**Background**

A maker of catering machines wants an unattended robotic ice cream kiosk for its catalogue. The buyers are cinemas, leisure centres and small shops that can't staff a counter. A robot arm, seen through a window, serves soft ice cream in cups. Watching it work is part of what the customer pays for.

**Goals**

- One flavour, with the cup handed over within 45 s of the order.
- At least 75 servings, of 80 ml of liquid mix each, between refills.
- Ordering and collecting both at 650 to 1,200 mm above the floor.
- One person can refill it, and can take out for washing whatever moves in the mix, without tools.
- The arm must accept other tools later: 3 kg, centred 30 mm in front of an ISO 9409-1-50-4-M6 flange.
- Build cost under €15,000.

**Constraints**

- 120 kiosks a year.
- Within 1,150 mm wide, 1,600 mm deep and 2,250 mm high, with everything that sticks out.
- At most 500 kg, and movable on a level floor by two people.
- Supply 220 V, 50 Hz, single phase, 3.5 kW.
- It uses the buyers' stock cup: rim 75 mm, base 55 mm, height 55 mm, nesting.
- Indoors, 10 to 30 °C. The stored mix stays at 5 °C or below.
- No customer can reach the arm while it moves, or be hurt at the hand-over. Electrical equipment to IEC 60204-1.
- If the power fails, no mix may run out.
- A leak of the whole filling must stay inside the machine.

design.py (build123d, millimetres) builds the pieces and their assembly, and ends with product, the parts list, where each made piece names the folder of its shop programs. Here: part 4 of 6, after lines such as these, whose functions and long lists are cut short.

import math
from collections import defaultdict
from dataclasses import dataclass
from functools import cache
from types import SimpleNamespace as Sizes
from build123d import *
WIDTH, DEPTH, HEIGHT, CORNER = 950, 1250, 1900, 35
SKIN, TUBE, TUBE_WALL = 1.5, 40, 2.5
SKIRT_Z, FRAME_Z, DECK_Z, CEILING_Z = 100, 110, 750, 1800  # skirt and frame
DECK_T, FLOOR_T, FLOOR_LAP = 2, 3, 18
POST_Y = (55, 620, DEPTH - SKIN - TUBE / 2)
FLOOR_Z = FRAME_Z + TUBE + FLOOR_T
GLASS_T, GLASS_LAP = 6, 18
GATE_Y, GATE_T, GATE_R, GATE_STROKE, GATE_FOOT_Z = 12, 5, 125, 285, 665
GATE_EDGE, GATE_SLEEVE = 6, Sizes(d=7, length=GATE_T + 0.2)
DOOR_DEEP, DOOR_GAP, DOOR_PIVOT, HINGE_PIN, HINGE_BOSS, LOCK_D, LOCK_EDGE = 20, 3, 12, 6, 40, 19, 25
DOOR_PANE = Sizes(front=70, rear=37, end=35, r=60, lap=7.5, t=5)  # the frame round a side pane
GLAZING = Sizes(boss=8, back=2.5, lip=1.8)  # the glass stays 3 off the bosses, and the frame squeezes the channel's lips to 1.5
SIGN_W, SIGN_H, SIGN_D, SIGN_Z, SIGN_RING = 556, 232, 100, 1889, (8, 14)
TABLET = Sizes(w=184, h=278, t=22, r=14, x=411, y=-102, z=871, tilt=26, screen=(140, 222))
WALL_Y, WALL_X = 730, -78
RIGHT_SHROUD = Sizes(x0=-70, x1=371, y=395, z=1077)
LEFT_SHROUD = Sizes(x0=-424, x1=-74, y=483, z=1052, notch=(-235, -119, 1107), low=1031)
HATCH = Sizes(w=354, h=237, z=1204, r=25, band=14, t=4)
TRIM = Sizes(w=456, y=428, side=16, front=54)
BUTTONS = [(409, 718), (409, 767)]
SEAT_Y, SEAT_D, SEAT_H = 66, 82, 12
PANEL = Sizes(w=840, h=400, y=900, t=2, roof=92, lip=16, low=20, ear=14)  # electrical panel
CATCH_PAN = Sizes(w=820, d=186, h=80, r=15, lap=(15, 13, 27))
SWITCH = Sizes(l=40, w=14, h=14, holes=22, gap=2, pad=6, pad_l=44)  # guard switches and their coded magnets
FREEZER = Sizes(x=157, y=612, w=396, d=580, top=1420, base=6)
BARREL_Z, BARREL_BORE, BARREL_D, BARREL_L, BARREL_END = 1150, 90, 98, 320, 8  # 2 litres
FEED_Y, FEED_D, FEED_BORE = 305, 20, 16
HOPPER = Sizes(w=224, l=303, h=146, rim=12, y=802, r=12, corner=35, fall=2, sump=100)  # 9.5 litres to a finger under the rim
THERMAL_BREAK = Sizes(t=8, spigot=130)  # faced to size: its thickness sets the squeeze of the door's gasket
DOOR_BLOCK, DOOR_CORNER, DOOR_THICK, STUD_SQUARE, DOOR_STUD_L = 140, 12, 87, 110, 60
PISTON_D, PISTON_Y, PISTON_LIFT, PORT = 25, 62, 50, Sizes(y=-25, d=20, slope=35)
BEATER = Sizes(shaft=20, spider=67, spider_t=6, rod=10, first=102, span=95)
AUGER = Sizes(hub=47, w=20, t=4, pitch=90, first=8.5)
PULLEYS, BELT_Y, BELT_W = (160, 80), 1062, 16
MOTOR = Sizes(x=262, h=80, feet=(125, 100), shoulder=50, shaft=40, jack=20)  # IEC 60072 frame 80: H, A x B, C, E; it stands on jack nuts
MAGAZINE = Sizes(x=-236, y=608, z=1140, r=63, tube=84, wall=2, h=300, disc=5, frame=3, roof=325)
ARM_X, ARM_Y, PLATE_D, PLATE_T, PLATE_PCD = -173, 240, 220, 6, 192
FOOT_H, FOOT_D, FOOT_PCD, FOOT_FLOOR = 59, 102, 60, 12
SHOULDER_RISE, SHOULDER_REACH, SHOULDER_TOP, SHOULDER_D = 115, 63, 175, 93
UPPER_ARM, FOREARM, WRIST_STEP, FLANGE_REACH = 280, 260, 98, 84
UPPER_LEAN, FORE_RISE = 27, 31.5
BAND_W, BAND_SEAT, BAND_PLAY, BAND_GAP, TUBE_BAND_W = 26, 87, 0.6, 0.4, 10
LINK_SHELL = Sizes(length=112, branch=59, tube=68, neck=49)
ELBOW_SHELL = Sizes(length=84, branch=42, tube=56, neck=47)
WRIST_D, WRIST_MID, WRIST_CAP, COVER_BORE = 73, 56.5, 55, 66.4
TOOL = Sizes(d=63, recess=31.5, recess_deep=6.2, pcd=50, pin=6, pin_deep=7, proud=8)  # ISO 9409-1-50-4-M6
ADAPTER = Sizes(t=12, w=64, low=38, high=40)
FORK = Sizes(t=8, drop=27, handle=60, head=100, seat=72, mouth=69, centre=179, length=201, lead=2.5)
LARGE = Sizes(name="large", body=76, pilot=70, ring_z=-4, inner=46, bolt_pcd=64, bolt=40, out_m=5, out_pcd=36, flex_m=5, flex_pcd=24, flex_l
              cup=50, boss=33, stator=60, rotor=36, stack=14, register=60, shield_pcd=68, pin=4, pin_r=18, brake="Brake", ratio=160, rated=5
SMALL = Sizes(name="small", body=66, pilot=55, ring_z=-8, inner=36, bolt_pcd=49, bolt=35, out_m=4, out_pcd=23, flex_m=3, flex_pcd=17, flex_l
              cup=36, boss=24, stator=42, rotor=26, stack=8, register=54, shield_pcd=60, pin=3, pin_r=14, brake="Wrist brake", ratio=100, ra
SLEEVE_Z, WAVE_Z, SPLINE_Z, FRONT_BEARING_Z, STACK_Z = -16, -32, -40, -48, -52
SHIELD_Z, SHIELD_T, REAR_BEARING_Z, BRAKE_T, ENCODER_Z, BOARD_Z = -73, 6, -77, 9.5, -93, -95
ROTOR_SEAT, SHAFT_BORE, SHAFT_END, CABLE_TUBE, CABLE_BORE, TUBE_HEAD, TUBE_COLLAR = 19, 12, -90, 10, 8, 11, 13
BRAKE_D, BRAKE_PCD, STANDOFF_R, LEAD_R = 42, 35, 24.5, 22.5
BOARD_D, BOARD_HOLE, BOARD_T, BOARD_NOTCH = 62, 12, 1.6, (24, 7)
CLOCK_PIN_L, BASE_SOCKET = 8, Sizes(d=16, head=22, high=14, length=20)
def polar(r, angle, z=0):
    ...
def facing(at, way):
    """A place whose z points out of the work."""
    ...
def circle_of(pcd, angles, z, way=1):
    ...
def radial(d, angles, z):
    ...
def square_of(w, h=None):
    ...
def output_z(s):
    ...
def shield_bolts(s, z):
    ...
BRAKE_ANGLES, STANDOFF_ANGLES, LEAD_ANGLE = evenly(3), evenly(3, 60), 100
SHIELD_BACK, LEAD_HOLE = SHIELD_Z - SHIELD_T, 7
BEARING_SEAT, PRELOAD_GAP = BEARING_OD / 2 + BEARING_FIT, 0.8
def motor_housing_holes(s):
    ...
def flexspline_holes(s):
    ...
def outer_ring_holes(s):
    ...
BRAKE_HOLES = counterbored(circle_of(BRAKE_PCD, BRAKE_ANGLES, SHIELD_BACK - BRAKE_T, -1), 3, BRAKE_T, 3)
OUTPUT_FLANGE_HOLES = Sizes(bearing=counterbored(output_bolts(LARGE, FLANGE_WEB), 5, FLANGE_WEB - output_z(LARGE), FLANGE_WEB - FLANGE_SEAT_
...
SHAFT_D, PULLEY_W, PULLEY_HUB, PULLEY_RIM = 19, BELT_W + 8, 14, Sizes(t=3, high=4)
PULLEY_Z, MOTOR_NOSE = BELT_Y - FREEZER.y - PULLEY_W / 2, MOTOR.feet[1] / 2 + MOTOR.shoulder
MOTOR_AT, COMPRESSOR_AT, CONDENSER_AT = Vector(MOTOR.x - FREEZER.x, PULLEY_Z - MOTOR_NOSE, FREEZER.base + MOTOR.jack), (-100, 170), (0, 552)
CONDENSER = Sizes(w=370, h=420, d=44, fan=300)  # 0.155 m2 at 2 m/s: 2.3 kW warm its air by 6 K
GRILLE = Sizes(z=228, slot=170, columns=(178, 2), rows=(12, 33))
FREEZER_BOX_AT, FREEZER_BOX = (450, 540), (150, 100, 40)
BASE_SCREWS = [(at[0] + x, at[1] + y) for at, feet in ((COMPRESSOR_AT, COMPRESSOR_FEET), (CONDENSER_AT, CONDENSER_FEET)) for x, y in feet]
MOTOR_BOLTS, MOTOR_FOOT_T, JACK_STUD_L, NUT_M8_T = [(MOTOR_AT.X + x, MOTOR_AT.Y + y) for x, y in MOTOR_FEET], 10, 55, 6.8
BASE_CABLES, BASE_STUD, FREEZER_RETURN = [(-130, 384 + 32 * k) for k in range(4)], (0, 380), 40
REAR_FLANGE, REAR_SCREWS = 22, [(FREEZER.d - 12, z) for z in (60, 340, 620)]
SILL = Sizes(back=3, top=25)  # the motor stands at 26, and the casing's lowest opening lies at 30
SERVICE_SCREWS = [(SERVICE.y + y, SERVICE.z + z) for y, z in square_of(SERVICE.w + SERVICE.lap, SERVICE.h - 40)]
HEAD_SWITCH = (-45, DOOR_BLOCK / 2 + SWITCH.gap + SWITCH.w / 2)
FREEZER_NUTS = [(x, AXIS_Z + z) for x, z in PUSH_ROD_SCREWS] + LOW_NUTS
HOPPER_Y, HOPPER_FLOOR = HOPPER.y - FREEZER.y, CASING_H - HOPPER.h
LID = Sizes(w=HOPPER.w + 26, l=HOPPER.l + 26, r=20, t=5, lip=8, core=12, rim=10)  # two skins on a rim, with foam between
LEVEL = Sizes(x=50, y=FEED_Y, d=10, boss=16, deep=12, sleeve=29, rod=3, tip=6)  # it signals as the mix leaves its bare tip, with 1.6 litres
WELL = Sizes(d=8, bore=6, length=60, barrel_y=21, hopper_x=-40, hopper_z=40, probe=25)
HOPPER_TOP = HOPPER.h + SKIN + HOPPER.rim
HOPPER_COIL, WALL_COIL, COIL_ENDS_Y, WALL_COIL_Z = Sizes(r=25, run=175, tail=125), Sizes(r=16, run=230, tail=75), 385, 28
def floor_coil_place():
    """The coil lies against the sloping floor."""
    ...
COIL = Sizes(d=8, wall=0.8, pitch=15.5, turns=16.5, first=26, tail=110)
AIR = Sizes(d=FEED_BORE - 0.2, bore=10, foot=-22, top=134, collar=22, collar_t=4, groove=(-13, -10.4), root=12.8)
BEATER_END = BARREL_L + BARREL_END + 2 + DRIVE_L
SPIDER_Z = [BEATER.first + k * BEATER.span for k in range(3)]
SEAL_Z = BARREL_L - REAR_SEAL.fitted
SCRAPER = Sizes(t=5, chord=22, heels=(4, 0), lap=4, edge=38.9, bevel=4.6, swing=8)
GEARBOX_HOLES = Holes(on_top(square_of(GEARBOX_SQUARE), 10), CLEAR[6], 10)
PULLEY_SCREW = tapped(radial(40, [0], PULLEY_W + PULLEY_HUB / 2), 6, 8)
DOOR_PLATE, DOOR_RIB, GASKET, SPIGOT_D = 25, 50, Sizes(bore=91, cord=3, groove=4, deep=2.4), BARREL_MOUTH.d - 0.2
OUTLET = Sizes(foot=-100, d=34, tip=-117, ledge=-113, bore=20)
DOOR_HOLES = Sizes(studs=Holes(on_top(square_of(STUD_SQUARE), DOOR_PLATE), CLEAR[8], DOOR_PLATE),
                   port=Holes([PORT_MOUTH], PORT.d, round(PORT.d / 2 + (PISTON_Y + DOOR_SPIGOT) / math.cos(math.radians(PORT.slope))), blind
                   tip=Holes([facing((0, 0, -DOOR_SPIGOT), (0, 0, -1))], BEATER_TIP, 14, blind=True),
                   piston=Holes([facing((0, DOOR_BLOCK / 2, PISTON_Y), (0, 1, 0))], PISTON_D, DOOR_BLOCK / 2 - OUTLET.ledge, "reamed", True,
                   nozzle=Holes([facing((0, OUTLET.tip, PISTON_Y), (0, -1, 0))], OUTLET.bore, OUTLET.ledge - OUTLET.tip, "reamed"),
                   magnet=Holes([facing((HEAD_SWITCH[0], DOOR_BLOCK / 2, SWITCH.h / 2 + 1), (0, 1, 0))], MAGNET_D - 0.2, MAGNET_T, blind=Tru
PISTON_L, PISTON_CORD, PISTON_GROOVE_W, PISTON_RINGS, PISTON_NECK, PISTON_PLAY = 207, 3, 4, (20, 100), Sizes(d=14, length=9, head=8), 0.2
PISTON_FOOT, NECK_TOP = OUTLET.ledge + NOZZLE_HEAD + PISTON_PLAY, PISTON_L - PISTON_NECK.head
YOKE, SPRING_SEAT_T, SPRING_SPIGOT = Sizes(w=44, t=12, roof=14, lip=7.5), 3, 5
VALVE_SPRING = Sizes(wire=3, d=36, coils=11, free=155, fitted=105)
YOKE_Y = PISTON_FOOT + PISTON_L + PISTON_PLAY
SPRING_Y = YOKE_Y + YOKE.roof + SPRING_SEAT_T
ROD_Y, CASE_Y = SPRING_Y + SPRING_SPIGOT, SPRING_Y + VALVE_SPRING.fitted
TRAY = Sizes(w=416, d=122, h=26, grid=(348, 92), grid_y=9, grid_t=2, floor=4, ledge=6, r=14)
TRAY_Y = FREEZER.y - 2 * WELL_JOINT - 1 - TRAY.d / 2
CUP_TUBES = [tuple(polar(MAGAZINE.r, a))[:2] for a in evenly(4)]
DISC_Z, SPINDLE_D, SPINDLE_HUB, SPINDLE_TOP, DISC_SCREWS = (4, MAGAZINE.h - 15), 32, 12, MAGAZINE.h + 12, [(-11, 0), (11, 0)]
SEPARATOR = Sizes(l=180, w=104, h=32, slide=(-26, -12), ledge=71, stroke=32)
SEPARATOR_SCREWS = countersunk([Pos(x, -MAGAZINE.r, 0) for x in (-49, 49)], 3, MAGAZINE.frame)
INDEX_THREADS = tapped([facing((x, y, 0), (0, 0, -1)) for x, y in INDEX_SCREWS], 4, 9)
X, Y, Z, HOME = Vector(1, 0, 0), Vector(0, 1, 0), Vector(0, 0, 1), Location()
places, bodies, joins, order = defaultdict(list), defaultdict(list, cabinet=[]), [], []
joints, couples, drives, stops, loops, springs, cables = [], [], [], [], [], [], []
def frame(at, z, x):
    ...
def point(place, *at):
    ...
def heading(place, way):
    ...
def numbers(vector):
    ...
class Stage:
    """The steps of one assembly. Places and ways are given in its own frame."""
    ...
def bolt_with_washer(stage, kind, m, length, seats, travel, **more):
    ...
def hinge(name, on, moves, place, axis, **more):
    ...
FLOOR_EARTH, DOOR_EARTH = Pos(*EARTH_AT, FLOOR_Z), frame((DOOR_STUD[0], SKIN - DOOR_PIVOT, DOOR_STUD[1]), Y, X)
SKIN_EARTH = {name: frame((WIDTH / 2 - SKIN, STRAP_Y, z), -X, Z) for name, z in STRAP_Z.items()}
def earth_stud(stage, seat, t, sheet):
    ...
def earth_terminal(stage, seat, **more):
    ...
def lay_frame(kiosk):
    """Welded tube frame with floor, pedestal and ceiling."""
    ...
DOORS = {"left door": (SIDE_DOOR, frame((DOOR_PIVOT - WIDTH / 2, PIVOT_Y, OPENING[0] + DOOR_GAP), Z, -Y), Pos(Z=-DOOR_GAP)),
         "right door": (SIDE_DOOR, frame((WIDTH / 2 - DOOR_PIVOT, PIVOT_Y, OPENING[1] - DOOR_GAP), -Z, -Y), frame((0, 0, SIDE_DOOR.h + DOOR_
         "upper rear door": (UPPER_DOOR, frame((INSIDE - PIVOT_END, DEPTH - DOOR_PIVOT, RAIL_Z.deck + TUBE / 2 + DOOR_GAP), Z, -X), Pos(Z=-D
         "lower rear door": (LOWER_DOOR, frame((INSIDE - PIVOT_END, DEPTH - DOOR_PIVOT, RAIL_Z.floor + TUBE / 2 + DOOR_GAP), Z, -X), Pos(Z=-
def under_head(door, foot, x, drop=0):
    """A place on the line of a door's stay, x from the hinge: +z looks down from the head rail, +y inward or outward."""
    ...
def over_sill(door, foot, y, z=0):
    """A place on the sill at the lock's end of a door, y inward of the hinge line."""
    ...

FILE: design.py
def switch_seat(door, foot, z=SWITCH.pad):
    return over_sill(door, foot, MAGNET_Y + SWITCH.w + SWITCH.gap, z)


def screw_down(stage, piece, seat, way, then=(), **more):
    """A guard switch or magnet, with its two screws."""
    holes, length = (MAGNET_HOLES, 12) if piece == "Door magnet" else (SWITCH_HOLES, 16)
    stage.put(piece, seat, way=way, then=then, **more)
    stage.put_each(f"Button screw M4x{length}", [seat * place for place in holes.seats()], length + SWITCH.h, then=then)

def lay_doors(kiosk):
    for k, (name, (door, at, foot)) in enumerate(DOORS.items()):
        leaf, site = Stage(name, name, at), kiosk.view(at=at)
        pan = leaf.put("Side door" if door is SIDE_DOOR else name.capitalize())
        pivots, lock = [Pos(Z=SKIN), frame((0, 0, door.h - SKIN), -Z, X)], frame((lock_x(door), -DOOR_PIVOT, door.h / 2), -Y, X)
        leaf.put("Hinge boss", *pivots, way=Y, join=("weld", pan))
        eye = under_head(door, foot, STAY.door, DOOR_GAP + SKIN)
        leaf.put("Stay lug", eye * Rot(Z=0 if heading(eye, Y).Y > 0 else 180), way=Y, join=("weld", pan))
        if door is SIDE_DOOR:
            glass = frame((PANE_X, SKIN - DOOR_PIVOT, door.h / 2), Y, X)
            leaf.put("Pane boss", *[glass * Pos(x, y) for x, y in PANE_SCREWS], way=Y, join=("weld", pan))
            glazed = Stage(name + " pane", name, at * glass * Pos(Z=(GLAZING.boss - DOOR_PANE.t) / 2))
            pane = glazed.put("Side pane")
            glazed.put("Glazing channel", in_place="opened", join=("press", pane))
            leaf.take(glazed, Y)
            leaf.put("Pane frame", glass * Pos(Z=GLAZING.boss), way=Y)
            leaf.screws("Button", 4, 8, [glass * Pos(x, y, GLAZING.boss + SKIN) for x, y in PANE_SCREWS])
        else:
            earth_stud(leaf, DOOR_EARTH, SKIN, pan)
            earth_terminal(leaf, DOOR_EARTH)
        if door is UPPER_DOOR:
            leaf.put("Duct seal", frame((exhaust_at()[0], SKIN - DOOR_PIVOT, exhaust_at()[1]), Y, X), way=Y, join=("glue", pan))
        leaf.put("Clinch nut", *[over_sill(door, foot, MAGNET_Y, DOOR_GAP) * facing((x, y, 0), -Z) for x, y in SWITCH_SCREWS], way=heading(foot, -Z), travel=5, join=("press", pan))
        screw_down(leaf, "Door magnet", over_sill(door, foot, MAGNET_Y, DOOR_GAP + SKIN), Y, then=[heading(at, Y) * 60])
        barrel = leaf.put("Lock barrel", lock, way=-Y)
        leaf.put("Panel nut M19", lock * frame((0, 0, -SKIN), -Z, X), way=Y)
        screw_down(site, "Door switch", switch_seat(door, foot), heading(foot, Z), then=[heading(at, Y) * -80], travel=20)
        site.take(leaf, -Y, 80)
        site.put("Thrust washer", foot, way=-Y, travel=30)
        inward, free_z = heading(at, Y), 630 if door is LOWER_DOOR else 1515
        way_out = lambda place, across: [inward * 40, Z * (free_z - (at * place).position.Z), X * across, Y * -DEPTH * 1.1]
        for pivot in pivots:
            site.put_each("Hinge pin", [pivot], HINGE_BOSS + 20, body=name, then=way_out(pivot * Pos(Z=HINGE_BOSS + 20), -150 if at.position.X > 0 else 100))
        cam = site.put("Lock cam", lock, way=Y, travel=LOCK_L + 5, body=name + " lock", then=way_out(lock, 80 if name != "right door" else -80))
        hinge(name + " lock", name, name + " lock", at * lock, Z, range=[0, 90], holds_by=[barrel, cam])
        pivot, pin, down = eye * Pos(Z=STAY.lug), under_head(door, foot, STAY.rail, STAY.block), heading(eye, Z)
        out = [Z * (free_z - (at * pivot).position.Z + 20) * (door is not UPPER_DOOR), X * {"left door": 80, "right door": -80, "lower rear door": 110}.get(name, 0), Y * -DEPTH * 1.1]
        leave = dict(path=[down * 20, Y * 60], then=[move for move in out if move.length])
        stay = site.put("Door stay", pivot, body=name + " stay", **leave)
        site.put("Stay pin", pivot, body=name, **leave)
        slider = site.put("Stay pin", pin, **leave)
        hinge(name, "cabinet", name, at, -Z, range=[0, DOOR_SWING], after={name + " lock": 90}, holds_by="hand")
        hinge(name + " stay", name, name + " stay", at * pivot * Pos(Z=STAY.t / 2), Z)
        loops.append({"between": [name + " stay", "cabinet"], "type": "slot", "at": numbers(point(at * pin, 0, 0, STAY_PIN.shoulder / 2)), "axis": [0, 0, 1], "along": numbers(heading(at, X))})
        stops.append({"joint": name, "at": DOOR_SWING, "between": [stay, slider]})
        stops.append({"joint": name, "at": 0, "between": [pan, f"Door stop-{k + 1}"]})


PANEL_PLACE = frame((0, PANEL.y, FLOOR_Z), Y, -X)


def lay_electrics(kiosk):
    for x, y in FANS:
        kiosk.put("Cabinet fan", Pos(x, y, FLOOR_Z), path=[Z * 20, Y * 300])
    kiosk.screws("Cap", 4, 30, [Pos(x + u, y + v, FLOOR_Z + 25) for x, y in FANS for u, v in square_of(FAN_HOLES)])
    kiosk.put("Cable gland", facing((*MAINS_AT, FLOOR_Z - FLOOR_T), -Z), way=-Z)
    kiosk.put("Panel nut M20", Pos(*MAINS_AT, FLOOR_Z), path=[Z * 20, Y * 200])
    for seat in (FLOOR_EARTH, *SKIN_EARTH.values()):
        earth_terminal(kiosk, seat, then=[Y * 350])
    kiosk.put("Stop button", facing((-WIDTH / 2, *STOP_BUTTON), -X), way=-X)
    kiosk.put("Mode switch", facing((-WIDTH / 2, *MODE_SWITCH), -X), way=-X)
    kiosk.put("Panel nut M22", *[facing((SKIN - WIDTH / 2, *at), X) for at in (STOP_BUTTON, MODE_SWITCH)], path=[X * 80, Y * 200])
    kiosk.put("Enabling switch", frame((SKIN - WIDTH / 2, *ENABLING_SWITCH), X, Z), path=[X * 80, Y * 200], join=("magnet", "Left skin-1"))
    board = Stage("electrical panel", at=PANEL_PLACE)
    panel = board.put("Electrical panel")
    board.clinch(panel, [(x, y, -PANEL.t) for x, y in PANEL_NUTS], -Z)
    din = board.put("DIN rail", Pos(*DIN_AT), way=Z)
    board.screws("Button", 4, 6, [Pos(DIN_AT[0] + x, DIN_AT[1], 1) for x, _ in DIN_SCREWS])
    for name, (x, _) in DIN_PARTS.items():
        board.put(name, Pos(DIN_AT[0] + x, DIN_AT[1]), way=X, travel=PANEL.w / 2, join=("clamp", din))  # each slides on from the end of the rail
    kiosk.take(board, path=[Y * 8, Z * 40, Y * 450])
    fitted = kiosk.view(at=PANEL_PLACE)
    bolt_with_washer(fitted, "Button", 4, 12, on_top(PANEL_SCREWS, 0), 450)
    for name, (at, _) in UNITS.items():
        fitted.put(name, Pos(*at), way=Z, travel=450)
        fitted.put_each("Button screw M4x8", on_top(UNIT_SCREWS[name], EAR_T), 450)


GATE_SWITCH_SEAT, GATE_MAGNET_SEAT = frame((GATE_SWITCH_X, CARRIAGE_Y + SWITCH.h, GATE_SWITCH_Z), -Y, X), frame((GATE_SWITCH_X, CARRIAGE_Y, GATE_MAGNET_Z), Y, X)


def lay_gate(kiosk):
    drive, front = Stage("gate drive"), lambda y, z=0: frame((0, y, z), -Y, X)
    stage, carriage = drive.copy("Gate stage"), drive.copy("Gate carriage", front(STAGE_FACE - 0.05, GATE_FOOT_Z), "gate")
    drive.step([stage, carriage])
    kiosk.take(drive, path=[X * -70, Y * 1300])
    kiosk.put_each("Cap screw M6x12", [Pos(Y=TUBE_WALL) * seat for seat in STAGE_THREADS.places], TUBE + 12)
    screw_down(kiosk, "Gate switch", GATE_SWITCH_SEAT, -Y)
    joints.append({"name": "gate", "type": "slide", "on": "cabinet", "moves": "gate", "at": [0, STAGE_FACE, GATE_FOOT_Z], "axis": [0, 0, -1], "range": [0, GATE_STROKE]})
    stops.extend({"joint": "gate", "at": end, "between": [carriage, stage]} for end in (0, GATE_STROKE))
    drives.append({"joint": "gate", "by": [stage, carriage], "rated": 60, "peak": 75, "speed": 90})


def lay_deck(kiosk):
    top = Stage("deck")
    deck = top.put("Deck", Pos(Z=DECK_Z - DECK_T))
    top.clinch(deck, [(x, y, DECK_Z - DECK_T) for x, y in WALL_SCREWS], -Z)
    top.put("Grommet", *on_top(SWITCH_CABLES, DECK_Z), way=Z, join=("snap", deck))
    top.put("Cable entry", Pos(ENTRY.x, ENTRY.y, DECK_Z), way=Z, join=("glue", deck))
    top.put("Gate wiper", Pos(0, GATE_Y + GATE_T, DECK_Z), way=Z, join=("glue", deck))
    seat = top.put("Cup seat", Pos(0, SEAT_Y, DECK_Z), way=Z, join=("glue", deck))
    top.put("Seat sensor", Pos(0, SEAT_SENSOR_Y, DECK_Z + SEAT_H / 2 - 14), way=-Z, join=("glue", seat))
    kiosk.take(top, path=[Z * 45, Y * 1300])
    joins.extend([deck, rail, "glue"] for rail in ("Cross rail-4", "Cross rail-5", "Freezer rail-1", "Freezer rail-2"))  # bedded in silicone, which also seals its edges and the drain
    for shift in BAFFLE_SHIFTS:
        kiosk.put("Baffle", Pos(X=shift), way=-Y, travel=900)
        wall_screws(kiosk, BAFFLE, shift)
    kiosk.put("Deck trim", Pos(FREEZER.x, TRIM.y, DECK_Z), path=[Z * 20, Y * -700], join=("glue", deck))
    kiosk.put("Deck button", *on_top(BUTTONS, DECK_Z), path=[Z * 40, Y * -900])
    kiosk.put("Panel nut M19", *[facing((x, y, DECK_Z - DECK_T), -Z) for x, y in BUTTONS], path=[Z * -80, Y * -900])


def wall_screws(kiosk, w, shift=0):
    kiosk.screws("Button", 4, 6, [facing((x + shift, w.y - TAB_HOLE, z), way) for x in w.screws for z, way in ((DECK_Z + SKIN, Z), (CEILING_Z - SKIN, -Z))], then=[Y * -900])


def lay_back_wall(kiosk):
    part = Stage("back wall")
    wall = part.put("Back wall")
    front = lambda z, x=MAGAZINE.x: frame((x, WALL_Y, z), -Y, X)
    part.clinch(wall, [(x, WALL_Y + SKIN, z) for x, z in WALL_NUTS], Y)
    part.put("Kick strip", front(0, 0), way=-Y)
    part.screws("Button", 4, 6, [front(KICK_SCREW_Z, x) * Pos(Z=SKIN) for x in WALL.screws])
    part.put("Cup sensor", front(SENSOR_Z), way=-Y)
    part.screws("Button", 4, 8, [front(SENSOR_Z) * Pos(Z=-SKIN) * seat for seat in SENSOR_THREADS.places])
    part.put("Grommet", *[front(z, x) for x, z in WALL_GROMMETS], way=-Y, join=("snap", wall))
    part.put("Service switch", front(WALL_SOCKET[0]), way=-Y, join=("snap", wall))
    kiosk.take(part, -Y, 800)
    wall_screws(kiosk, WALL)


MAGAZINE_PLACE = Pos(MAGAZINE.x, MAGAZINE.y, MAGAZINE.z)


def lay_magazine(kiosk):
    store, wheel, drop = Stage("cup magazine", at=MAGAZINE_PLACE), Stage("carousel", "carousel", MAGAZINE_PLACE), Pos(0, -MAGAZINE.r, -MAGAZINE.frame)
    shelf = store.put("Magazine frame")
    store.put("Spindle bush", way=Z, travel=10, join=("press", shelf))
    case, slide = store.copy("Separator case", drop), store.copy("Separator ring", drop, "separator ring")
    store.step([case, slide], -Z)
    store.screws("Countersunk", 3, 8, SEPARATOR_SCREWS.seats())
    wheel.put("Magazine spindle")
    discs = [wheel.put("Magazine disc", Pos(Z=z), way=way) for z, way in zip(DISC_Z, (-Z, Z))]
    wheel.screws("Button", 4, 12, [facing((x, y, z), way) for x, y in DISC_SCREWS for z, way in ((DISC_Z[0], -Z), (DISC_Z[1] + MAGAZINE.disc, Z))])
    wheel.put("Cup tube", *on_top(CUP_TUBES, 0), way=Z, travel=MAGAZINE.h, join=("glue", *discs))
    store.take(wheel, path=[Z * 8, Y * -260])
    top = Pos(Z=MAGAZINE.roof + MAGAZINE.frame)
    motor, shaft = store.copy("Index motor", top), store.copy("Index shaft", top, "carousel")
    store.step([motor, shaft], Z)
    store.screws("Button", 4, 8, [Pos(Z=MAGAZINE.roof) * seat for seat in INDEX_THREADS.places])
    store.put("Set screw M3x4", radial(2 * 2.5 + 2 * 4, [0], SPINDLE_TOP - 6)[0], way=X, travel=10, body="carousel")
    kiosk.take(store, -Y, 800)
    for x, z in MAGAZINE_SCREWS:
        kiosk.screws("Button", 4, 8, [facing((MAGAZINE.x + x, WALL_Y - MAGAZINE.frame, MAGAZINE.z + z), -Y)], then=[X * x / 2, Y * -800])
    hinge("magazine", "cabinet", "carousel", MAGAZINE_PLACE, Z)
    joints.append({"name": "cup separator", "type": "slide", "on": "cabinet", "moves": "separator ring", "at": numbers(point(MAGAZINE_PLACE * drop, 0, 0, SEPARATOR.slide[0])), "axis": [1, 0, 0], "range": [0, SEPARATOR.stroke]})
    stops.extend({"joint": "cup separator", "at": end, "between": [slide, case]} for end in (0, SEPARATOR.stroke))
    drives.extend([{"joint": "magazine", "by": [motor, shaft], "rated": 3, "peak": 6, "speed": 30}, {"joint": "cup separator", "by": [case, slide], "rated": 40, "peak": 80, "speed": 60}])


FREEZER_PLACE = Pos(FREEZER.x, FREEZER.y, FREEZER_Z)
MOUTH, DOOR_PLACE, BASE_EARTH = frame((0, 0, AXIS_Z), Y, X), frame((0, 0, AXIS_Z), -Y, X), Pos(*BASE_STUD, FREEZER.base)
WALL_COIL_AT = [Vector(side * (HOPPER.w + COIL.d) / 2, COIL_ENDS_Y, HOPPER_FLOOR + WALL_COIL_Z) for side in (-1, 1)]
DRIER_AT, DRIER_L = Vector(-100, CONDENSER_AT[1], FREEZER.base + CONDENSER.h), 110
VALVE_AT, CUT_OUT_AT = DRIER_AT + Z * DRIER_L, DRIER_AT + X * 60
# Each probe lies at the end of a well, against the wall that the mix wets and under the foam.
PROBES = [facing((0, WELL.barrel_y, AXIS_Z - BARREL_D / 2), -Z), facing((WELL.hopper_x, HOPPER_Y + HOPPER.l / 2, HOPPER_FLOOR + WELL.hopper_z), Y)]


def lay_freezer(kiosk):
    freezer, drum = Stage("freezer", at=FREEZER_PLACE), Stage("freezing cylinder", at=FREEZER_PLACE * MOUTH)
    casing = freezer.put("Freezer front")
    freezer.clinch(casing, [(x, SKIN, z) for x, z in FREEZER_NUTS], Y)
    base = freezer.put("Freezer base", way=-Z, join=("weld", casing))
    earth_stud(freezer, BASE_EARTH, FREEZER.base, base)
    sides = []
    for side, x in ((-1, -FREEZER.w / 2), (1, FREEZER.w / 2 - SKIN)):
        flank = Stage(f"freezer side {(side + 3) // 2}", at=FREEZER_PLACE)
        sides.append(flank.put("Freezer side", frame((x, 0, 0), X, Y)))
        flank.clinch(sides[-1], [(side * (FREEZER.w / 2 - SKIN), y, z) for y, z in SERVICE_SCREWS], X * -side)
        freezer.take(flank, X * side)
        joins.extend([sides[-1], other, "weld"] for other in (casing, base))
    freezer.put("Freezer sill", frame((0, FREEZER.d - SILL.back, FREEZER.base), -Y, X), way=Y, join=("weld", base, *sides))
    freezer.put("Drain spout", Pos(SPOUT.x, 0, SPOUT.z), way=-Y, join=("weld", casing))
    barrel = drum.put("Barrel")
    cup = drum.put("Barrel end", way=Z, join=("weld", barrel))
    drum.put("Bulkhead", Pos(Z=BARREL_L), way=Z, join=("weld", cup))
    feed = drum.put("Feed tube", facing((0, -BARREL_BORE / 2, FEED_Y), -Y), way=-Y, join=("weld", cup))
    drum.put("Evaporator coil", Pos(Z=COIL.first), way=-Z, travel=BARREL_L, join=("solder", barrel))
    drum.put("Front flange", Pos(Z=THERMAL_BREAK.t), way=-Z, join=("weld", barrel))
    wells = [drum.view(at=FREEZER_PLACE).put("Probe well", PROBES[0], way=-Z, join=("solder", barrel))]
    drum.put("Thermal break", way=-Z)  # it is shut in between flange and casing, and the door's studs draw the three together
    freezer.take(drum, Y, FREEZER.d)
    joins.extend(["Bulkhead-1", side, "weld"] for side in sides)
    tank = Stage("hopper", at=FREEZER_PLACE * Pos(0, HOPPER_Y, HOPPER_FLOOR))
    hopper = tank.put("Hopper")
    tank.view(at=FREEZER_PLACE).put("Hopper coil", floor_coil_place(), way=-Z, join=("solder", hopper))
    for at in WALL_COIL_AT:
        tank.view(at=FREEZER_PLACE).put("Wall coil", frame(at, -X, Z), way=X * math.copysign(1, at.X), join=("solder", hopper))
    wells.append(tank.view(at=FREEZER_PLACE).put("Probe well", PROBES[1], way=Y, join=("weld", hopper)))
    probe = [tank.copy(piece, Pos(LEVEL.x, LEVEL.y - HOPPER_Y)) for piece in ("Level probe", "Level probe tip")]
    tank.step(probe, -Z)
    joins.append([probe[0], hopper, "weld"])
    top = tank.view(at=FREEZER_PLACE).put("Freezer top", Pos(Z=CASING_H), way=Z, join=("weld", hopper))
    freezer.take(tank, Z, 200)
    joins.extend([[feed, hopper, "weld"], *[[top, wall, "weld"] for wall in (casing, *sides)]])
    # The foam is poured between shutters in the casing, and fills between the coils' turns
    freezer.put("Barrel insulation", in_place="poured", join=("glue", barrel))
    freezer.put("Hopper insulation", in_place="poured", join=("glue", hopper))
    freezer.put("Temperature probe", PROBES[0], path=[Z * -90, Y * FREEZER.d], join=("glue", wells[0]))
    freezer.put("Temperature probe", PROBES[1], way=Y, travel=300, join=("glue", wells[1]))
    box = frame((SKIN - FREEZER.w / 2, *FREEZER_BOX_AT), X, Y)
    freezer.put("Freezer controller", box, way=Y, travel=250)
    freezer.screws("Button", 4, 8, [box * Pos(Z=-SKIN) * seat for seat in unit_threads(*FREEZER_BOX[:2]).places])
    freezer.put("Compressor", Pos(*COMPRESSOR_AT, FREEZER.base), path=[Z * 22, Y * FREEZER.d])
    freezer.put("Cable gland", *on_top(BASE_CABLES, FREEZER.base), path=[Z * 35, Y * 250])
    freezer.put("Panel nut M20", *[facing((x, y, 0), -Z) for x, y in BASE_CABLES], way=-Z)
    earth_terminal(freezer, BASE_EARTH, then=[Y * 300])
    # Jack nuts set the belt's tension: the motor goes 12 down and 14 up, nearly along the line of centres, which is 22 more of belt or 26 less.
    motor_axis = frame(MOTOR_AT + Vector(0, MOTOR_NOSE, MOTOR.h), Y, X)
    freezer.put("Jack stud", *on_top(MOTOR_BOLTS, JACK_STUD_L), way=-Z, travel=JACK_STUD_L + 5)
    freezer.put("Nut M8", *on_top(MOTOR_BOLTS, MOTOR_AT.Z - NUT_M8_T), path=[Z * 45, Y * 350])
    motor, rotor = freezer.copy("Beater motor", Pos(MOTOR_AT)), freezer.copy("Beater motor shaft", motor_axis, "beater motor shaft")
    freezer.step([motor, rotor], path=[Z * 35, Y * FREEZER.d])
    for side in (-1, 1):
        feet = [(x, y) for x, y in MOTOR_BOLTS if (x - MOTOR_AT.X) * side > 0]
        freezer.put("Lock nut M8", *on_top(feet, MOTOR_AT.Z + MOTOR_FOOT_T), path=[Z * 19.5, X * side * 12, Y * 350])
    gear_at = MOUTH * Pos(Z=BARREL_L + BARREL_END)
    gear_in, gear_out = freezer.copy("Gearbox input", gear_at, "gearbox shaft"), freezer.copy("Gearbox output", gear_at, "beater")
    freezer.step([freezer.copy("Gearbox case", gear_at), gear_in, gear_out], Y, 300)
    freezer.screws("Cap", 6, 16, [gear_at * seat for seat in GEARBOX_HOLES.seats()])
    wheels = []
    for piece, at, body in (("Large pulley", MOUTH * Pos(Z=PULLEY_Z), "gearbox shaft"), ("Small pulley", motor_axis, "beater motor shaft")):
        wheels.append(freezer.put(piece, at, way=Y, travel=200, body=body))
        freezer.put("Set screw M6x8", at * PULLEY_SCREW.places[0], way=X, travel=10, body=body)
    belt = freezer.put("Belt", frame((0, PULLEY_Z + (PULLEY_W + BELT_W) / 2, 0), -Y, X), in_place="wound")  # it is laid on with the motor jacked up
    condenser = freezer.put("Condenser", Pos(*CONDENSER_AT, FREEZER.base), path=[Z * 22, Y * 120])
    drier = freezer.put("Filter drier", Pos(DRIER_AT), way=Y, join=("solder", condenser))  # refrigerant joints are brazed with a torch
    freezer.put("Refrigerant valve", Pos(VALVE_AT), way=Y, join=("solder", drier))
    freezer.put("Pressure switch", Pos(CUT_OUT_AT), way=Y, join=("solder", condenser))
    freezer.screws("Cap", 6, 16, [facing((x, y, 0), -Z) for x, y in BASE_SCREWS])
    guard = Stage("freezer rear", at=FREEZER_PLACE)
    rear = guard.put("Freezer rear")
    for turn in (0, 180):
        guard.put("Exhaust duct", frame((0, FREEZER.d + SKIN, GRILLE.z), Y, X) * Rot(Z=turn), way=Y, join=("weld", rear))
    for side in (-1, 1):
        guard.clinch(rear, [(side * (FREEZER.w / 2 - 2 * SKIN), y, z) for y, z in REAR_SCREWS], X * -side)
    freezer.take(guard, Y, 40)
    freezer.screws("Button", 4, 6, [facing((side * FREEZER.w / 2, y, z), X * side) for side in (-1, 1) for y, z in REAR_SCREWS])
    for side, x in ((-1, -FREEZER.w / 2 - SKIN), (1, FREEZER.w / 2)):
        freezer.put("Service cover", frame((x, 0, 0), X, Y), way=X * side)
        freezer.screws("Button", 4, 8, [facing((side * (FREEZER.w / 2 + SKIN), y, z), X * side) for y, z in SERVICE_SCREWS])
    lay_food_parts(freezer)
    kiosk.take(freezer, path=[Z * 12, Y * 800])
    joins.append([base, "Freezer drain-1", "glue"])  # bedded in silicone, like all screws through the base
    bolt_with_washer(kiosk, "Cap", 6, 10, [facing((FREEZER.x + x, FREEZER.y + y, FREEZER_Z - TUBE_WALL), -Z) for x, y in FREEZER_BOLTS], TUBE + 12)
    kiosk.put("Well seal", FREEZER_PLACE, in_place="poured", join=("glue", "Deck-1", casing))
    tray_at = Pos(FREEZER.x, TRAY_Y, DECK_Z)
    tray = kiosk.put("Drip tray", tray_at, path=[Z * 4, Y * -140, Z * 30, Y * -560], join=("rests", "Deck-1"))
    kiosk.put("Drip grid", tray_at * Pos(0, TRAY.grid_y, TRAY.h - TRAY.grid_t), path=[Z * 4, Y * -700], join=("rests", tray))
    hinge("beater", "cabinet", "beater", FREEZER_PLACE * MOUTH, Z)
    hinge("gearbox shaft", "cabinet", "gearbox shaft", FREEZER_PLACE * gear_at, Z)
    hinge("beater motor", "cabinet", "beater motor shaft", FREEZER_PLACE * motor_axis, Z)
    couples.extend([{"follows": "gearbox shaft", "drive": "beater", "ratio": 3.5, "between": [gear_in, gear_out], "unit": True},
                    {"follows": "beater motor", "drive": "gearbox shaft", "between": wheels[::-1], "belt": belt}])
    drives.append({"joint": "beater", "by": [motor, rotor], "rated": 30, "peak": 60, "speed": 1200})


def lay_food_parts(freezer):
    """What is taken out for cleaning: beater, dispensing door, piston, air tube and lid."""
    beater = Stage("beater", "beater", FREEZER_PLACE * MOUTH)
    shaft = beater.put("Beater shaft")
    spiders = [beater.put("Beater spider", Rot(Z=90 * k) * Pos(Z=z), way=-Z, travel=z + 30, join=("weld", shaft)) for k, z in list(enumerate(SPIDER_Z))[::-1]]
    for turn in (0, 180):
        beater.put("Beater flight", Rot(Z=turn) * Pos(Z=SPIDER_Z[0] + BEATER.spider_t / 2), way=polar(1, turn + 90), join=("weld", *spiders))
    beater.put("Seal collar", way=Z, join=("weld", shaft, spiders[0]))
    hub = beater.put("Auger hub", way=-Z, travel=BEATER.first + 30, join=("weld", shaft))
    beater.put("Auger flight", Rot(Z=90) * Pos(Z=AUGER.first), way=-Z, travel=BEATER.first + 30, join=("weld", hub))
    for turn, z in zip((180, 270), SPIDER_Z):
        beater.put("Scraper", Rot(Z=turn) * frame((0, -SCRAPER.chord, z), -Y, X), way=polar(1, turn))
    beater.put("Rear seal", Pos(Z=SEAL_Z), way=Z, join=("press", shaft))
    freezer.take(beater, -Y, BEATER_END + 20)
    front, head = freezer.view(at=FREEZER_PLACE * DOOR_PLACE), Stage("dispensing door", at=FREEZER_PLACE * DOOR_PLACE)
    front.put("Door stud", *on_top(square_of(STUD_SQUARE), DOOR_STUD_L - THERMAL_BREAK.t - BARREL_END), way=Z, travel=DOOR_STUD_L + 5)
    lifter, along = Stage("valve actuator", at=front.at), lambda y: frame((0, y, PISTON_Y), Y, X)
    case, rod = lifter.copy("Push rod case"), lifter.copy("Push rod", along(ROD_Y), "draw piston")
    lifter.step([case, rod])
    spring = lifter.put("Valve spring", along(SPRING_Y), way=-Y, travel=VALVE_SPRING.free)
    lifter.put("Spring seat", along(SPRING_Y), way=-Y, travel=30, body="draw piston")
    lifter.put("Valve yoke", Pos(0, YOKE_Y, PISTON_Y - YOKE.t / 2), way=-Y, travel=30, body="draw piston")
    springs.append({"copy": spring, "from": ["draw piston", numbers(point(front.at, 0, SPRING_Y, PISTON_Y))], "to": ["cabinet", numbers(point(front.at, 0, CASE_Y, PISTON_Y))]})
    front.take(lifter, Z, 100)
    front.screws("Button", 4, 10, on_top(PUSH_ROD_SCREWS, 5))
    screw_down(front, "Head switch", Pos(*HEAD_SWITCH), Z)
    door = head.put("Dispensing door")
    head.put("Head magnet", DOOR_HOLES.magnet.places[0] * Pos(Z=-MAGNET_T), way=Y, travel=10, join=("press", door))
    head.put("Door gasket", Pos(Z=GASKET.deep / 2), way=-Z, travel=10)
    head.put("Star nozzle", along(OUTLET.ledge), way=Y, travel=PISTON_L, join=("press", door))
    plunger = Stage("piston", "draw piston", head.at * along(PISTON_FOOT))
    plunger.put("Draw piston")
    for z in PISTON_RINGS:
        plunger.put("Piston ring", Pos(Z=z + PISTON_GROOVE_W / 2), in_place="opened")
    head.take(plunger, Y, PISTON_L)
    front.take(head, Z)
    front.put("Door nut", *on_top(square_of(STUD_SQUARE), DOOR_PLATE), way=Z)
    feed = Stage("air tube", at=FREEZER_PLACE * Pos(0, FEED_Y, HOPPER_FLOOR + SKIN))
    feed.put("Air tube")
    feed.put("Air tube ring", Pos(Z=sum(AIR.groove) / 2), in_place="opened")
    freezer.take(feed, Z, 180)
    joins.append(["Air tube ring-1", "Feed tube-1", "press"])
    cover = Stage("hopper lid", at=FREEZER_PLACE * Pos(0, HOPPER_Y, HOPPER_FLOOR + HOPPER_TOP))
    joins.append([sole := cover.put("Hopper lid"), "Hopper-1", "rests"])
    cover.put("Lid lip", Pos(Z=-LID.lip), way=-Z, join=("glue", sole))
    rim = cover.put("Lid rim", Pos(Z=LID.t), way=Z, join=("glue", sole))
    cover.put("Lid foam", Pos(Z=LID.t), way=Z, join=("glue", sole))
    handle = Stage("lid top", at=cover.at * Pos(Z=LID.t + LID.core))
    joins.append([handle.put("Hopper lid"), rim, "glue"])
    handle.put("Lid knob", Pos(Z=LID.t), way=Z)
    handle.put_each("Stainless screw", [facing((0, 0, 0), -Z)], 15)
    cover.take(handle, Z)
    freezer.take(cover, Z)
    joints.append({"name": "draw valve", "type": "slide", "on": "cabinet", "moves": "draw piston", "at": numbers(plunger.at.position), "axis": [0, 0, 1], "range": [0, PISTON_LIFT]})
    stops.extend({"joint": "draw valve", "at": end, "between": [rod, case]} for end in (0, PISTON_LIFT))
    drives.append({"joint": "draw valve", "by": [case, rod], "rated": 300, "peak": 450, "speed": 20})


UV_LAMP_AT, UV_LAMP_L = Vector(RIGHT_SHROUD.x0 + SKIN, 515, 1200), 220


def lay_shrouds(kiosk):
    for piece, s, back, low_screws in (("Left shroud", LEFT_SHROUD, WALL_Y, WALL_TAB_X), ("Right shroud", RIGHT_SHROUD, FREEZER.y, FREEZER_TAB_X)):
        hood = Stage(piece.lower())
        shroud = hood.put(piece)
        tabs = [(side, y, at) for (of, side, y), at in zip(SHROUD_TABS, TAB_SCREWS) if of is s]
        hood.put("Shroud tab", *[frame((x + side * TAB_HOLE, y, CEILING_Z), Z, X * -side) for side, y, (x, _) in tabs], way=Z, join=("weld", shroud))
        hood.put("Shroud tab", *[frame((inside_shroud(s, side, 0), back, TAB.z), Y, X * -side) for side in (-1, 1)], way=Y, travel=200, join=("weld", shroud))
        if s is RIGHT_SHROUD:
            hood.put("UV lamp", frame(UV_LAMP_AT, X, Z), path=[X * 60, Y * 400], join=("glue", shroud))
        kiosk.take(hood, -Y, 800)
        bolt_with_washer(kiosk, "Button", 4, 8, [facing((*at, CEILING_Z - TAB.t), -Z) for _, _, at in tabs], 10, then=[Z * -800, Y * -800])
        bolt_with_washer(kiosk, "Button", 4, 8, [facing((x, back - TAB.t, TAB.z), -Y) for x in low_screws], 10, then=[Z * -100, Y * -800])
    hatch = Stage("hatch", at=frame((HATCH_X, RIGHT_SHROUD.y, HATCH.z), -Y, X))
    rim = hatch.put("Hatch frame")
    hatch.put("Hatch cover", Pos(Z=-HATCH.t), way=-Z, join=("glue", rim))
    magnets = hatch.put("Hatch magnet", *[Pos(p.position) for p in HATCH_POCKETS.places], way=-Z, travel=10, join=("glue", rim))
    kiosk.take(hatch, -Y, 500)
    joins.extend([magnet, shroud, "magnet"] for magnet in magnets)

def lay_front(kiosk):
    front = lambda y, z=0: frame((0, y, z), -Y, X)
    kiosk.put("Ceiling lamp", frame((0, 50, CEILING_Z), -Z, X), path=[Z * -5, Y * -120], join=("glue", "Ceiling-1"))
    leaf = kiosk.view("gate")
    block = Stage("gate block", "gate")
    block.put("Gate block", front(CARRIAGE_Y, GATE_FOOT_Z))
    screw_down(block, "Door magnet", GATE_MAGNET_SEAT, Y)
    leaf.take(block, -Y)
    sheet = Stage("gate leaf", "gate", front(GATE_Y + GATE_T))
    sheet.put("Safety edge", way=Y, join=("glue", sheet.put("Gate")))
    leaf.take(sheet, -Y)
    # Sleeves take the screws' pull, so the acrylic isn't squeezed; these screws go in dry.
    seats = [front(GATE_Y + GATE_T, GATE_FOOT_Z) * Pos(x, z) for x, z in GATE_SCREWS]
    leaf.put_each("Gate sleeve", seats, 30)
    bolt_with_washer(leaf, "Button", 4, 25, [seat * Pos(Z=GATE_SLEEVE.length) for seat in seats], 30)
    panel = Stage("front")
    skin = panel.put("Front skin")
    panel.clinch(skin, [(x, SKIN, z) for x, z in SKIN_NUTS], Y)
    panel.put("Grommet", *[facing((x, 0, z), -Y) for x, z in (SIGN_CABLE, TABLET_CABLE)], way=-Y, join=("snap", skin))
    pane = panel.put("Front pane", front(SKIN + GLASS_T), way=Y, travel=100, join=("glue", skin))
    panel.put("Arch", front(SKIN), way=-Y, join=("glue", pane))
    spacer = panel.put("Guide spacer", front(SKIN + GLASS_T + GUIDE.gap), way=Y, travel=100, join=("glue", pane))
    panel.put("Guide keeper", front(SKIN + GLASS_T + GUIDE.gap + GUIDE.t), way=Y, travel=100, join=("glue", spacer))
    panel.take(tablet_on_bracket(), -Y)
    panel.put("Bracket backing", frame((TABLET.x, SKIN, TABLET_CABLE[1]), Y, X), way=Y, travel=100)
    panel.screws("Button", 4, 10, [facing((x, SKIN + BRACKET.t, z), Y) for x, z in TABLET_SCREWS])
    kiosk.take(panel, -Y, 120, aside={name: [0, 0, -GATE_STROKE] for name in bodies["gate"]})
    kiosk.screws("Button", 4, 12, [facing((side * WIDTH / 2, POST_Y[0], z), X * side) for side in (-1, 1) for z in SKIN_SCREW_Z])
    drawer = Stage("catch pan")
    trough = drawer.put("Catch pan", Pos(Z=FLOOR_Z))
    drawer.put("Pan end", front(CATCH_PAN.d + SKIN, FLOOR_Z), way=Y, join=("weld", trough))
    drawer.put("Pan front", front(0, FLOOR_Z), way=-Y, join=("weld", trough))
    kiosk.take(drawer, -Y, CATCH_PAN.d + 20)
    kiosk.screws("Button", 4, 8, [front(0, FLOOR_Z) * Pos(x, z, SKIN) for x, z in PAN_SCREWS])
    box, cap = Stage("sign back", at=front(0, SIGN_Z)), Stage("sign cap", at=front(0, SIGN_Z))
    back, lip = box.put("Sign back"), [(side * SIGN_LIP.screw, SIGN_INSIDE, SIGN_MIDDLE) for side in (-1, 1)]
    box.clinch(back, [(x, y - SIGN_BACK_T, z) for x, y, z in lip], -Y)
    box.put("Sign lamp", Pos(0, 0, SIGN_BACK_T), Pos(0, 60, SIGN_BACK_T), way=Z, travel=SIGN_D, join=("glue", back))
    kiosk.take(box, -Y)
    sign = kiosk.view(at=box.at)
    sign.screws("Button", 4, 8, [Pos(x, z - SIGN_Z, SIGN_BACK_T) for x, z in SIGN_SCREWS])
    right = cap.put("Sign rim")
    left = cap.put("Sign rim", Pos(Z=2 * SIGN_MIDDLE) * Rot(Y=180), way=-X, join=("weld", right))
    face = cap.put("Sign face", Pos(Z=SIGN_D - SIGN_FACE_T), way=Z, join=("glue", right, left))
    cap.put("Sign ring", Pos(Z=SIGN_D), way=Z, join=("glue", face))
    sign.take(cap, Z, SIGN_D)
    sign.screws("Button", 4, 6, [facing((x, y + SKIN, z), Y) for x, y, z in lip])


def tablet_on_bracket():
    stand, case = Stage("tablet on its bracket"), Stage("tablet", at=TABLET_PLACE)
    foot = stand.put("Bracket foot", frame((TABLET.x, 0, TABLET_CABLE[1]), -Y, X))
    cheeks = stand.put("Bracket cheek", *[frame((TABLET.x + (side * BRACKET.cheeks - BRACKET.t) / 2, 0, 0), X, Y) for side in (-1, 1)], way=-Y, join=("weld", foot))
    head, back = stand.view(at=TABLET_PLACE), -TABLET.t - BRACKET.t
    plate = head.put("Bracket plate", Pos(Z=back), way=Z, join=("weld", *cheeks))
    head.put("Push-in bush", facing((0, 0, back), -Z), way=-Z, travel=10, then=[Z * 150], join=("press", plate))
    housing = case.put("Tablet housing")
    case.clinch(housing, [(x, y, TABLET_FLOOR - TABLET.t) for x, y in VESA], Z)
    bezel = case.copy("Tablet bezel")
    case.step([bezel, case.copy("Tablet display")], Z)
    joins.append([bezel, housing, "glue"])
    head.take(case, Z)
    head.screws("Button", 4, 8, [facing((x, y, back), -Z) for x, y in VESA])
    return stand


UPPER_WAY = Vector(-math.sin(math.radians(UPPER_LEAN)), 0, math.cos(math.radians(UPPER_LEAN)))
FORE_WAY = Vector(math.cos(math.radians(FORE_RISE)), 0, math.sin(math.radians(FORE_RISE)))
BASE_AT = Vector(ARM_X, ARM_Y, DECK_Z + PLATE_T)
SHOULDER_AT = BASE_AT + Z * (FOOT_H + SHOULDER_RISE) - Y * SHOULDER_REACH
ELBOW_AT = SHOULDER_AT + UPPER_WAY * UPPER_ARM
WRIST_1_AT = ELBOW_AT + Y * ELBOW_SHELL.branch + FORE_WAY * FOREARM
WRIST_2_AT = WRIST_1_AT - Y * WRIST_STEP
WRIST_3_AT = WRIST_2_AT - Z * WRIST_STEP


def arm_axis(name, s, seam, z, x, output_x, housing, output, sweep):
    return Sizes(name=name, s=s, at=frame(seam, z, x), out=frame(seam, z, output_x), housing=housing, output=output, range=sweep)


AXES = [arm_axis("base", LARGE, BASE_AT + Z * FOOT_H, -Z, -Y, X, "shoulder link", "cabinet", [-175, 175]),
        arm_axis("shoulder", LARGE, SHOULDER_AT, Y, UPPER_WAY, Z, "upper arm", "shoulder link", [-175 - UPPER_LEAN, 175 - UPPER_LEAN]),
        arm_axis("elbow", LARGE, ELBOW_AT, Y, -UPPER_WAY, FORE_WAY, "upper arm", "forearm", [way * 150 - (90 + UPPER_LEAN - FORE_RISE) for way in (-1, 1)]),
        arm_axis("wrist 1", SMALL, WRIST_1_AT - Y * WRIST_MID, -Y, -FORE_WAY, -Z, "forearm", "first wrist link", [-175, 175]),
        arm_axis("wrist 2", SMALL, WRIST_2_AT - Z * WRIST_MID, -Z, Y, X, "first wrist link", "second wrist link", [-175, 175]),
        arm_axis("wrist 3", SMALL, WRIST_3_AT + X * WRIST_MID, X, Z, Z, "second wrist link", "tool", [-175, 175])]
J1, J2, J3, J4, J5, J6 = AXES


def cartridge(j):
    """Motor, brake, reducer, output bearing, encoders and driver of one joint."""
    s, size, rotor_body = j.s, j.s.name.capitalize(), j.name + " rotor"
    unit = Stage(j.name + " cartridge", j.housing, j.at)

    def bearing(stage, z, way):
        inner, outer = stage.copy("Rotor bearing inner", Pos(Z=z), rotor_body), stage.copy("Rotor bearing outer", Pos(Z=z))
        stage.step([inner, outer], way, 40)
        return inner, outer

    housing = unit.put(size + " motor housing")
    front, fixed = bearing(unit, FRONT_BEARING_Z, -Z)
    stator = unit.put(size + " stator", way=-Z, travel=40, join=("glue", housing))
    spindle = Stage(j.name + " rotor", rotor_body, j.at)
    shaft = spindle.put("Rotor shaft")
    rotor = spindle.put(size + " rotor", way=-Z, join=("glue", shaft))
    spindle.put("Tube bush", Pos(Z=SHAFT_END), way=-Z, travel=10, join=("press", shaft))
    unit.take(spindle, -Z)
    lid = Stage(j.name + " end shield", j.housing, j.at)
    shield = lid.put(size + " end shield")
    lid.put("Wave washer", Pos(Z=REAR_BEARING_Z - PRELOAD_GAP), way=Z, travel=20)
    rear, _ = bearing(lid, REAR_BEARING_Z, Z)
    lid.put("Lead sleeve", Pos(polar(LEAD_R, LEAD_ANGLE, SHIELD_BACK)), way=-Z, travel=10, join=("press", shield))
    unit.take(lid, -Z, 30)
    joins.extend([[fixed, housing, "glue"], [front, shaft, "press"], [rear, shaft, "press"]])
    unit.screws("Cap", 3, 12, shield_bolts(s, SHIELD_BACK))
    hub = unit.copy(s.brake + " hub", body=rotor_body)
    unit.step([unit.copy(s.brake), hub], -Z, 20)
    joins.append([hub, shaft, "glue"])
    unit.screws("Cap", 3, 12, BRAKE_HOLES.seats())
    unit.put("Motor encoder ring", way=-Z, travel=10, body=rotor_body, join=("glue", shaft))
    wave = unit.put(size + " wave generator", way=Z, body=rotor_body, join=("glue", shaft))
    unit.put(size + " circular spline", way=Z)
    output = Stage(j.name + " output", j.output, j.out)
    inner, outer = output.copy(size + " output bearing inner"), output.view(j.housing, j.at).copy(size + " output bearing outer")
    output.step([inner, outer])
    output.view(j.housing, j.at).put(size + " output seal", way=Z, travel=10, join=("press", outer))
    tube = j.tube = output.put(size + " cable tube", way=Z, travel=100, join=("glue", inner))
    output.put(f"Dowel {s.pin}x{CLOCK_PIN_L}", Pos(s.pin_r, 0, output_z(s) - CLOCK_PIN_L / 2), way=Z, travel=10, join=("press", inner))
    flexspline = output.put(size + " flexspline", way=-Z, travel=90)
    output.screws("Cap", s.flex_m, s.flex_l, flexspline_holes(s).seats())
    unit.take(output, Z, 110)
    unit.screws("Cap", 3, s.bolt, outer_ring_holes(s).seats())
    unit.put("Output encoder ring", way=-Z, travel=10, body=j.output, join=("glue", tube))
    unit.put("Standoff", *circle_of(2 * STANDOFF_R, STANDOFF_ANGLES, SHIELD_BACK, -1), way=-Z, travel=10)
    unit.put("Driver board", frame((0, 0, BOARD_Z), -Z, X), way=-Z, travel=20)
    unit.screws("Cap", 3, 6, circle_of(2 * STANDOFF_R, STANDOFF_ANGLES, BOARD_Z - BOARD_T, -1))
    if s is LARGE:
        flange = unit.view(j.output, j.out)
        flange.put("Output flange", way=Z, travel=20)
        flange.screws("Cap", 5, 12, OUTPUT_FLANGE_HOLES.bearing.seats())
        flange.put("Cable bush", way=Z, travel=25, join=("press", tube))
    carries_housing = j in (J1, J2)
    hinge(j.name, *((j.output, j.housing) if carries_housing else (j.housing, j.output)), j.at, -Z if carries_housing else Z, range=j.range)
    hinge(rotor_body, j.housing, rotor_body, j.at * Pos(Z=STACK_Z), Z)
    couples.append({"follows": rotor_body, "drive": j.name, "ratio": -s.ratio, "between": [wave, flexspline], "unit": True})
    drives.append({"joint": j.name, "by": [stator, rotor], "rated": s.rated, "peak": s.peak, "speed": 18000 / s.ratio, "brake": True})  # 3000 rpm at the motor
    return unit


def lay_arm(kiosk):
    arm = Stage("arm", at=Pos(BASE_AT))
    radial_screws = lambda stage, holes: stage.screws("Countersunk", 3, 8, holes.seats())
    plate = arm.put("Arm plate", Pos(Z=-PLATE_T))
    arm.put("Dowel 5x12", Pos(FOOT_PIN - Z * PLATE_T), way=Z, travel=15, join=("press", plate))  # all dowels are m6 in H7, with retaining compound
    arm.put("Foot", way=Z, travel=20)
    arm.screws("Countersunk", 6, 16, [Pos(Z=-PLATE_T) * seat for seat in ARM_PLATE_HOLES.foot.seats()])
    arm.put("Base socket", facing((0, 0, 0), -Z), way=-Z, travel=30)  # the cabinet's lead is drawn up the pedestal and plugged in before the arm is set down
    arm.put("Panel nut M16", Pos(Z=FOOT_FLOOR), way=Z)
    arm.take(cartridge(J1), Z, 30)
    radial_screws(arm, FOOT_HOLES.flange)
    shoulder = arm.view(J1.housing, J1.at)
    housing = shoulder.put("Shoulder housing", way=-Z, travel=110)
    radial_screws(shoulder, SHOULDER_HOLES.mouth)
    crown = Stage("top cap", J1.housing, J1.at * frame((0, 0, -SHOULDER_TOP), -Z, X))
    cap = crown.put("Top cap")
    light = crown.put("Light ring", way=Z, join=("glue", cap))
    crown.put("Top disc", way=Z, join=("glue", light))
    crown.put("Status lamp", Pos(Z=4), way=-Z, join=("glue", light))
    seal = crown.put("Top cap ring", Pos(Z=sum(TOP_GROOVE) / 2), in_place="opened")
    shoulder.take(crown, -Z, 20)
    joins.extend([[seal, cap, "press"], [seal, housing, "press"]])
    shoulder.take(cartridge(J2), X, 30)
    radial_screws(shoulder, SHOULDER_HOLES.branch)
    bands = [(shoulder, "Joint band", HOME, housing)]
    for j in (J2, J3):
        link = arm.view(j.housing, j.at)
        shell = link.put("Link housing", way=-Z if j is J2 else -X, travel=110 if j is J2 else 30)
        if j is J3:
            radial_screws(upper, link_tube_holes(UPPER_TUBE)[1])
            link.take(cartridge(J3), Z, 110)
        radial_screws(link, dome_shell_holes(LINK_SHELL).mouth)
        bands.append((link, "Joint band", HOME, shell))
        if j is J2:
            upper = arm.view(j.housing, j.at * branch_place(LINK_SHELL.branch) * Pos(Z=LINK_SHELL.neck))
            tube = upper.put("Upper arm tube", way=Z, travel=30)
            radial_screws(upper, link_tube_holes(UPPER_TUBE)[0])
            bands += [(upper, "Upper arm band", Pos(Z=z), tube) for z in (TUBE_BAND_W / 2, UPPER_TUBE.length - TUBE_BAND_W / 2)]
    elbow = arm.view(J3.output, frame(ELBOW_AT, -Y, FORE_WAY))
    elbow.put("Elbow housing", way=-Z, travel=30)
    radial_screws(elbow, dome_shell_holes(ELBOW_SHELL).mouth)
    fore = arm.view(J3.output, elbow.at * branch_place(ELBOW_SHELL.branch) * Pos(Z=ELBOW_SHELL.neck))
    tube = fore.put("Forearm tube", way=Z, travel=30)
    fore.put("Wrist neck", Pos(Z=FORE_TUBE.length - NECK_Z), way=Z, travel=30)
    for holes in link_tube_holes(FORE_TUBE):
        radial_screws(fore, holes)
    bands += [(fore, "Forearm band", Pos(Z=z), tube) for z in (TUBE_BAND_W / 2, FORE_TUBE.length - TUBE_BAND_W / 2)]
    for j in (J4, J5, J6):
        wrist, output = arm.view(j.housing, j.at), arm.view(j.output, j.out)
        wrist.take(cartridge(j), -X, 60)
        wrist.screws("Cap", 5, 40, motor_housing_holes(SMALL).cradle.seats())
        cover = wrist.put("Tool cover" if j is J6 else "Wrist cover", way=Z, travel=80)
        wrist.put("Wrist cap", way=-Z, travel=60)
        wrist.put_each("Cover screw", COVER_SCREWS.seats() + CAP_SCREWS.seats(), 10)
        if j is J6:
            pinned = Stage("tool flange", j.output, j.out)  # the dowel is pressed in on the bench, not through the wrist's bearings
            face = pinned.put("Tool flange")
            pinned.put("Dowel 6x14", TOOL_HOLES.pin.places[0] * Pos(Z=-TOOL.pin_deep), way=Z, travel=15, join=("press", face))
            output.take(pinned, Z, 40)
        else:
            output.put("Wrist cradle", way=Z, travel=40)
        output.screws("Cap", 4, 16, (TOOL_HOLES.bearing if j is J6 else CRADLE_HOLES).seats())
        if j is not J6:
            output.put("Cable bush", way=Z, travel=50, join=("press", j.tube))
    for piece, at in (("Teach button", TEACH_BUTTON), ("Tool socket", TOOL_SOCKET)):
        wrist.put_each(piece, [at * Pos(Z=-0.8)], 15, join=("glue", cover))
    for stage, piece, at, seat in bands:
        stage.put(piece, at, in_place="opened", join=("press", seat))  # stretched over the joint, it grips by itself
    hand = Stage("fork", J6.output, J6.out * Pos(Z=TOOL_FACE))
    hand.put("Fork adapter")
    hand.put("Cup fork", frame((FORK_X - FORK.t / 2, 0, ADAPTER.t), X, Z), way=Z, travel=20)
    hand.screws("Cap", 4, 16, ADAPTER_HOLES.fork.seats())
    output.take(hand, Z, 20)
    output.screws("Cap", 6, 16, [Pos(Z=TOOL_FACE) * seat for seat in ADAPTER_HOLES.flange.seats()])
    kiosk.take(arm, path=[Z * 20, Y * -500])
    kiosk.screws("Countersunk", 6, 16, [Pos(BASE_AT - Z * PLATE_T) * seat for seat in ARM_PLATE_HOLES.deck.seats() if seat.position.Y < 0], then=[Y * -300])
    for seat in ARM_PLATE_HOLES.deck.seats():
        if seat.position.Y > 0:
            kiosk.screws("Countersunk", 6, 16, [Pos(BASE_AT - Z * PLATE_T) * seat], then=[Z * 12, X * math.copysign(50, seat.position.X), Y * -450])


def lay_out():
    kiosk = Stage("kiosk", steps=order)
    for lay in (lay_frame, lay_gate, lay_electrics, lay_deck, lay_freezer, lay_doors, lay_back_wall, lay_magazine, lay_shrouds, lay_arm, lay_front):
        lay(kiosk)
    lay_arm_cables()
    lay_cables()
    lay_freezer_cables()
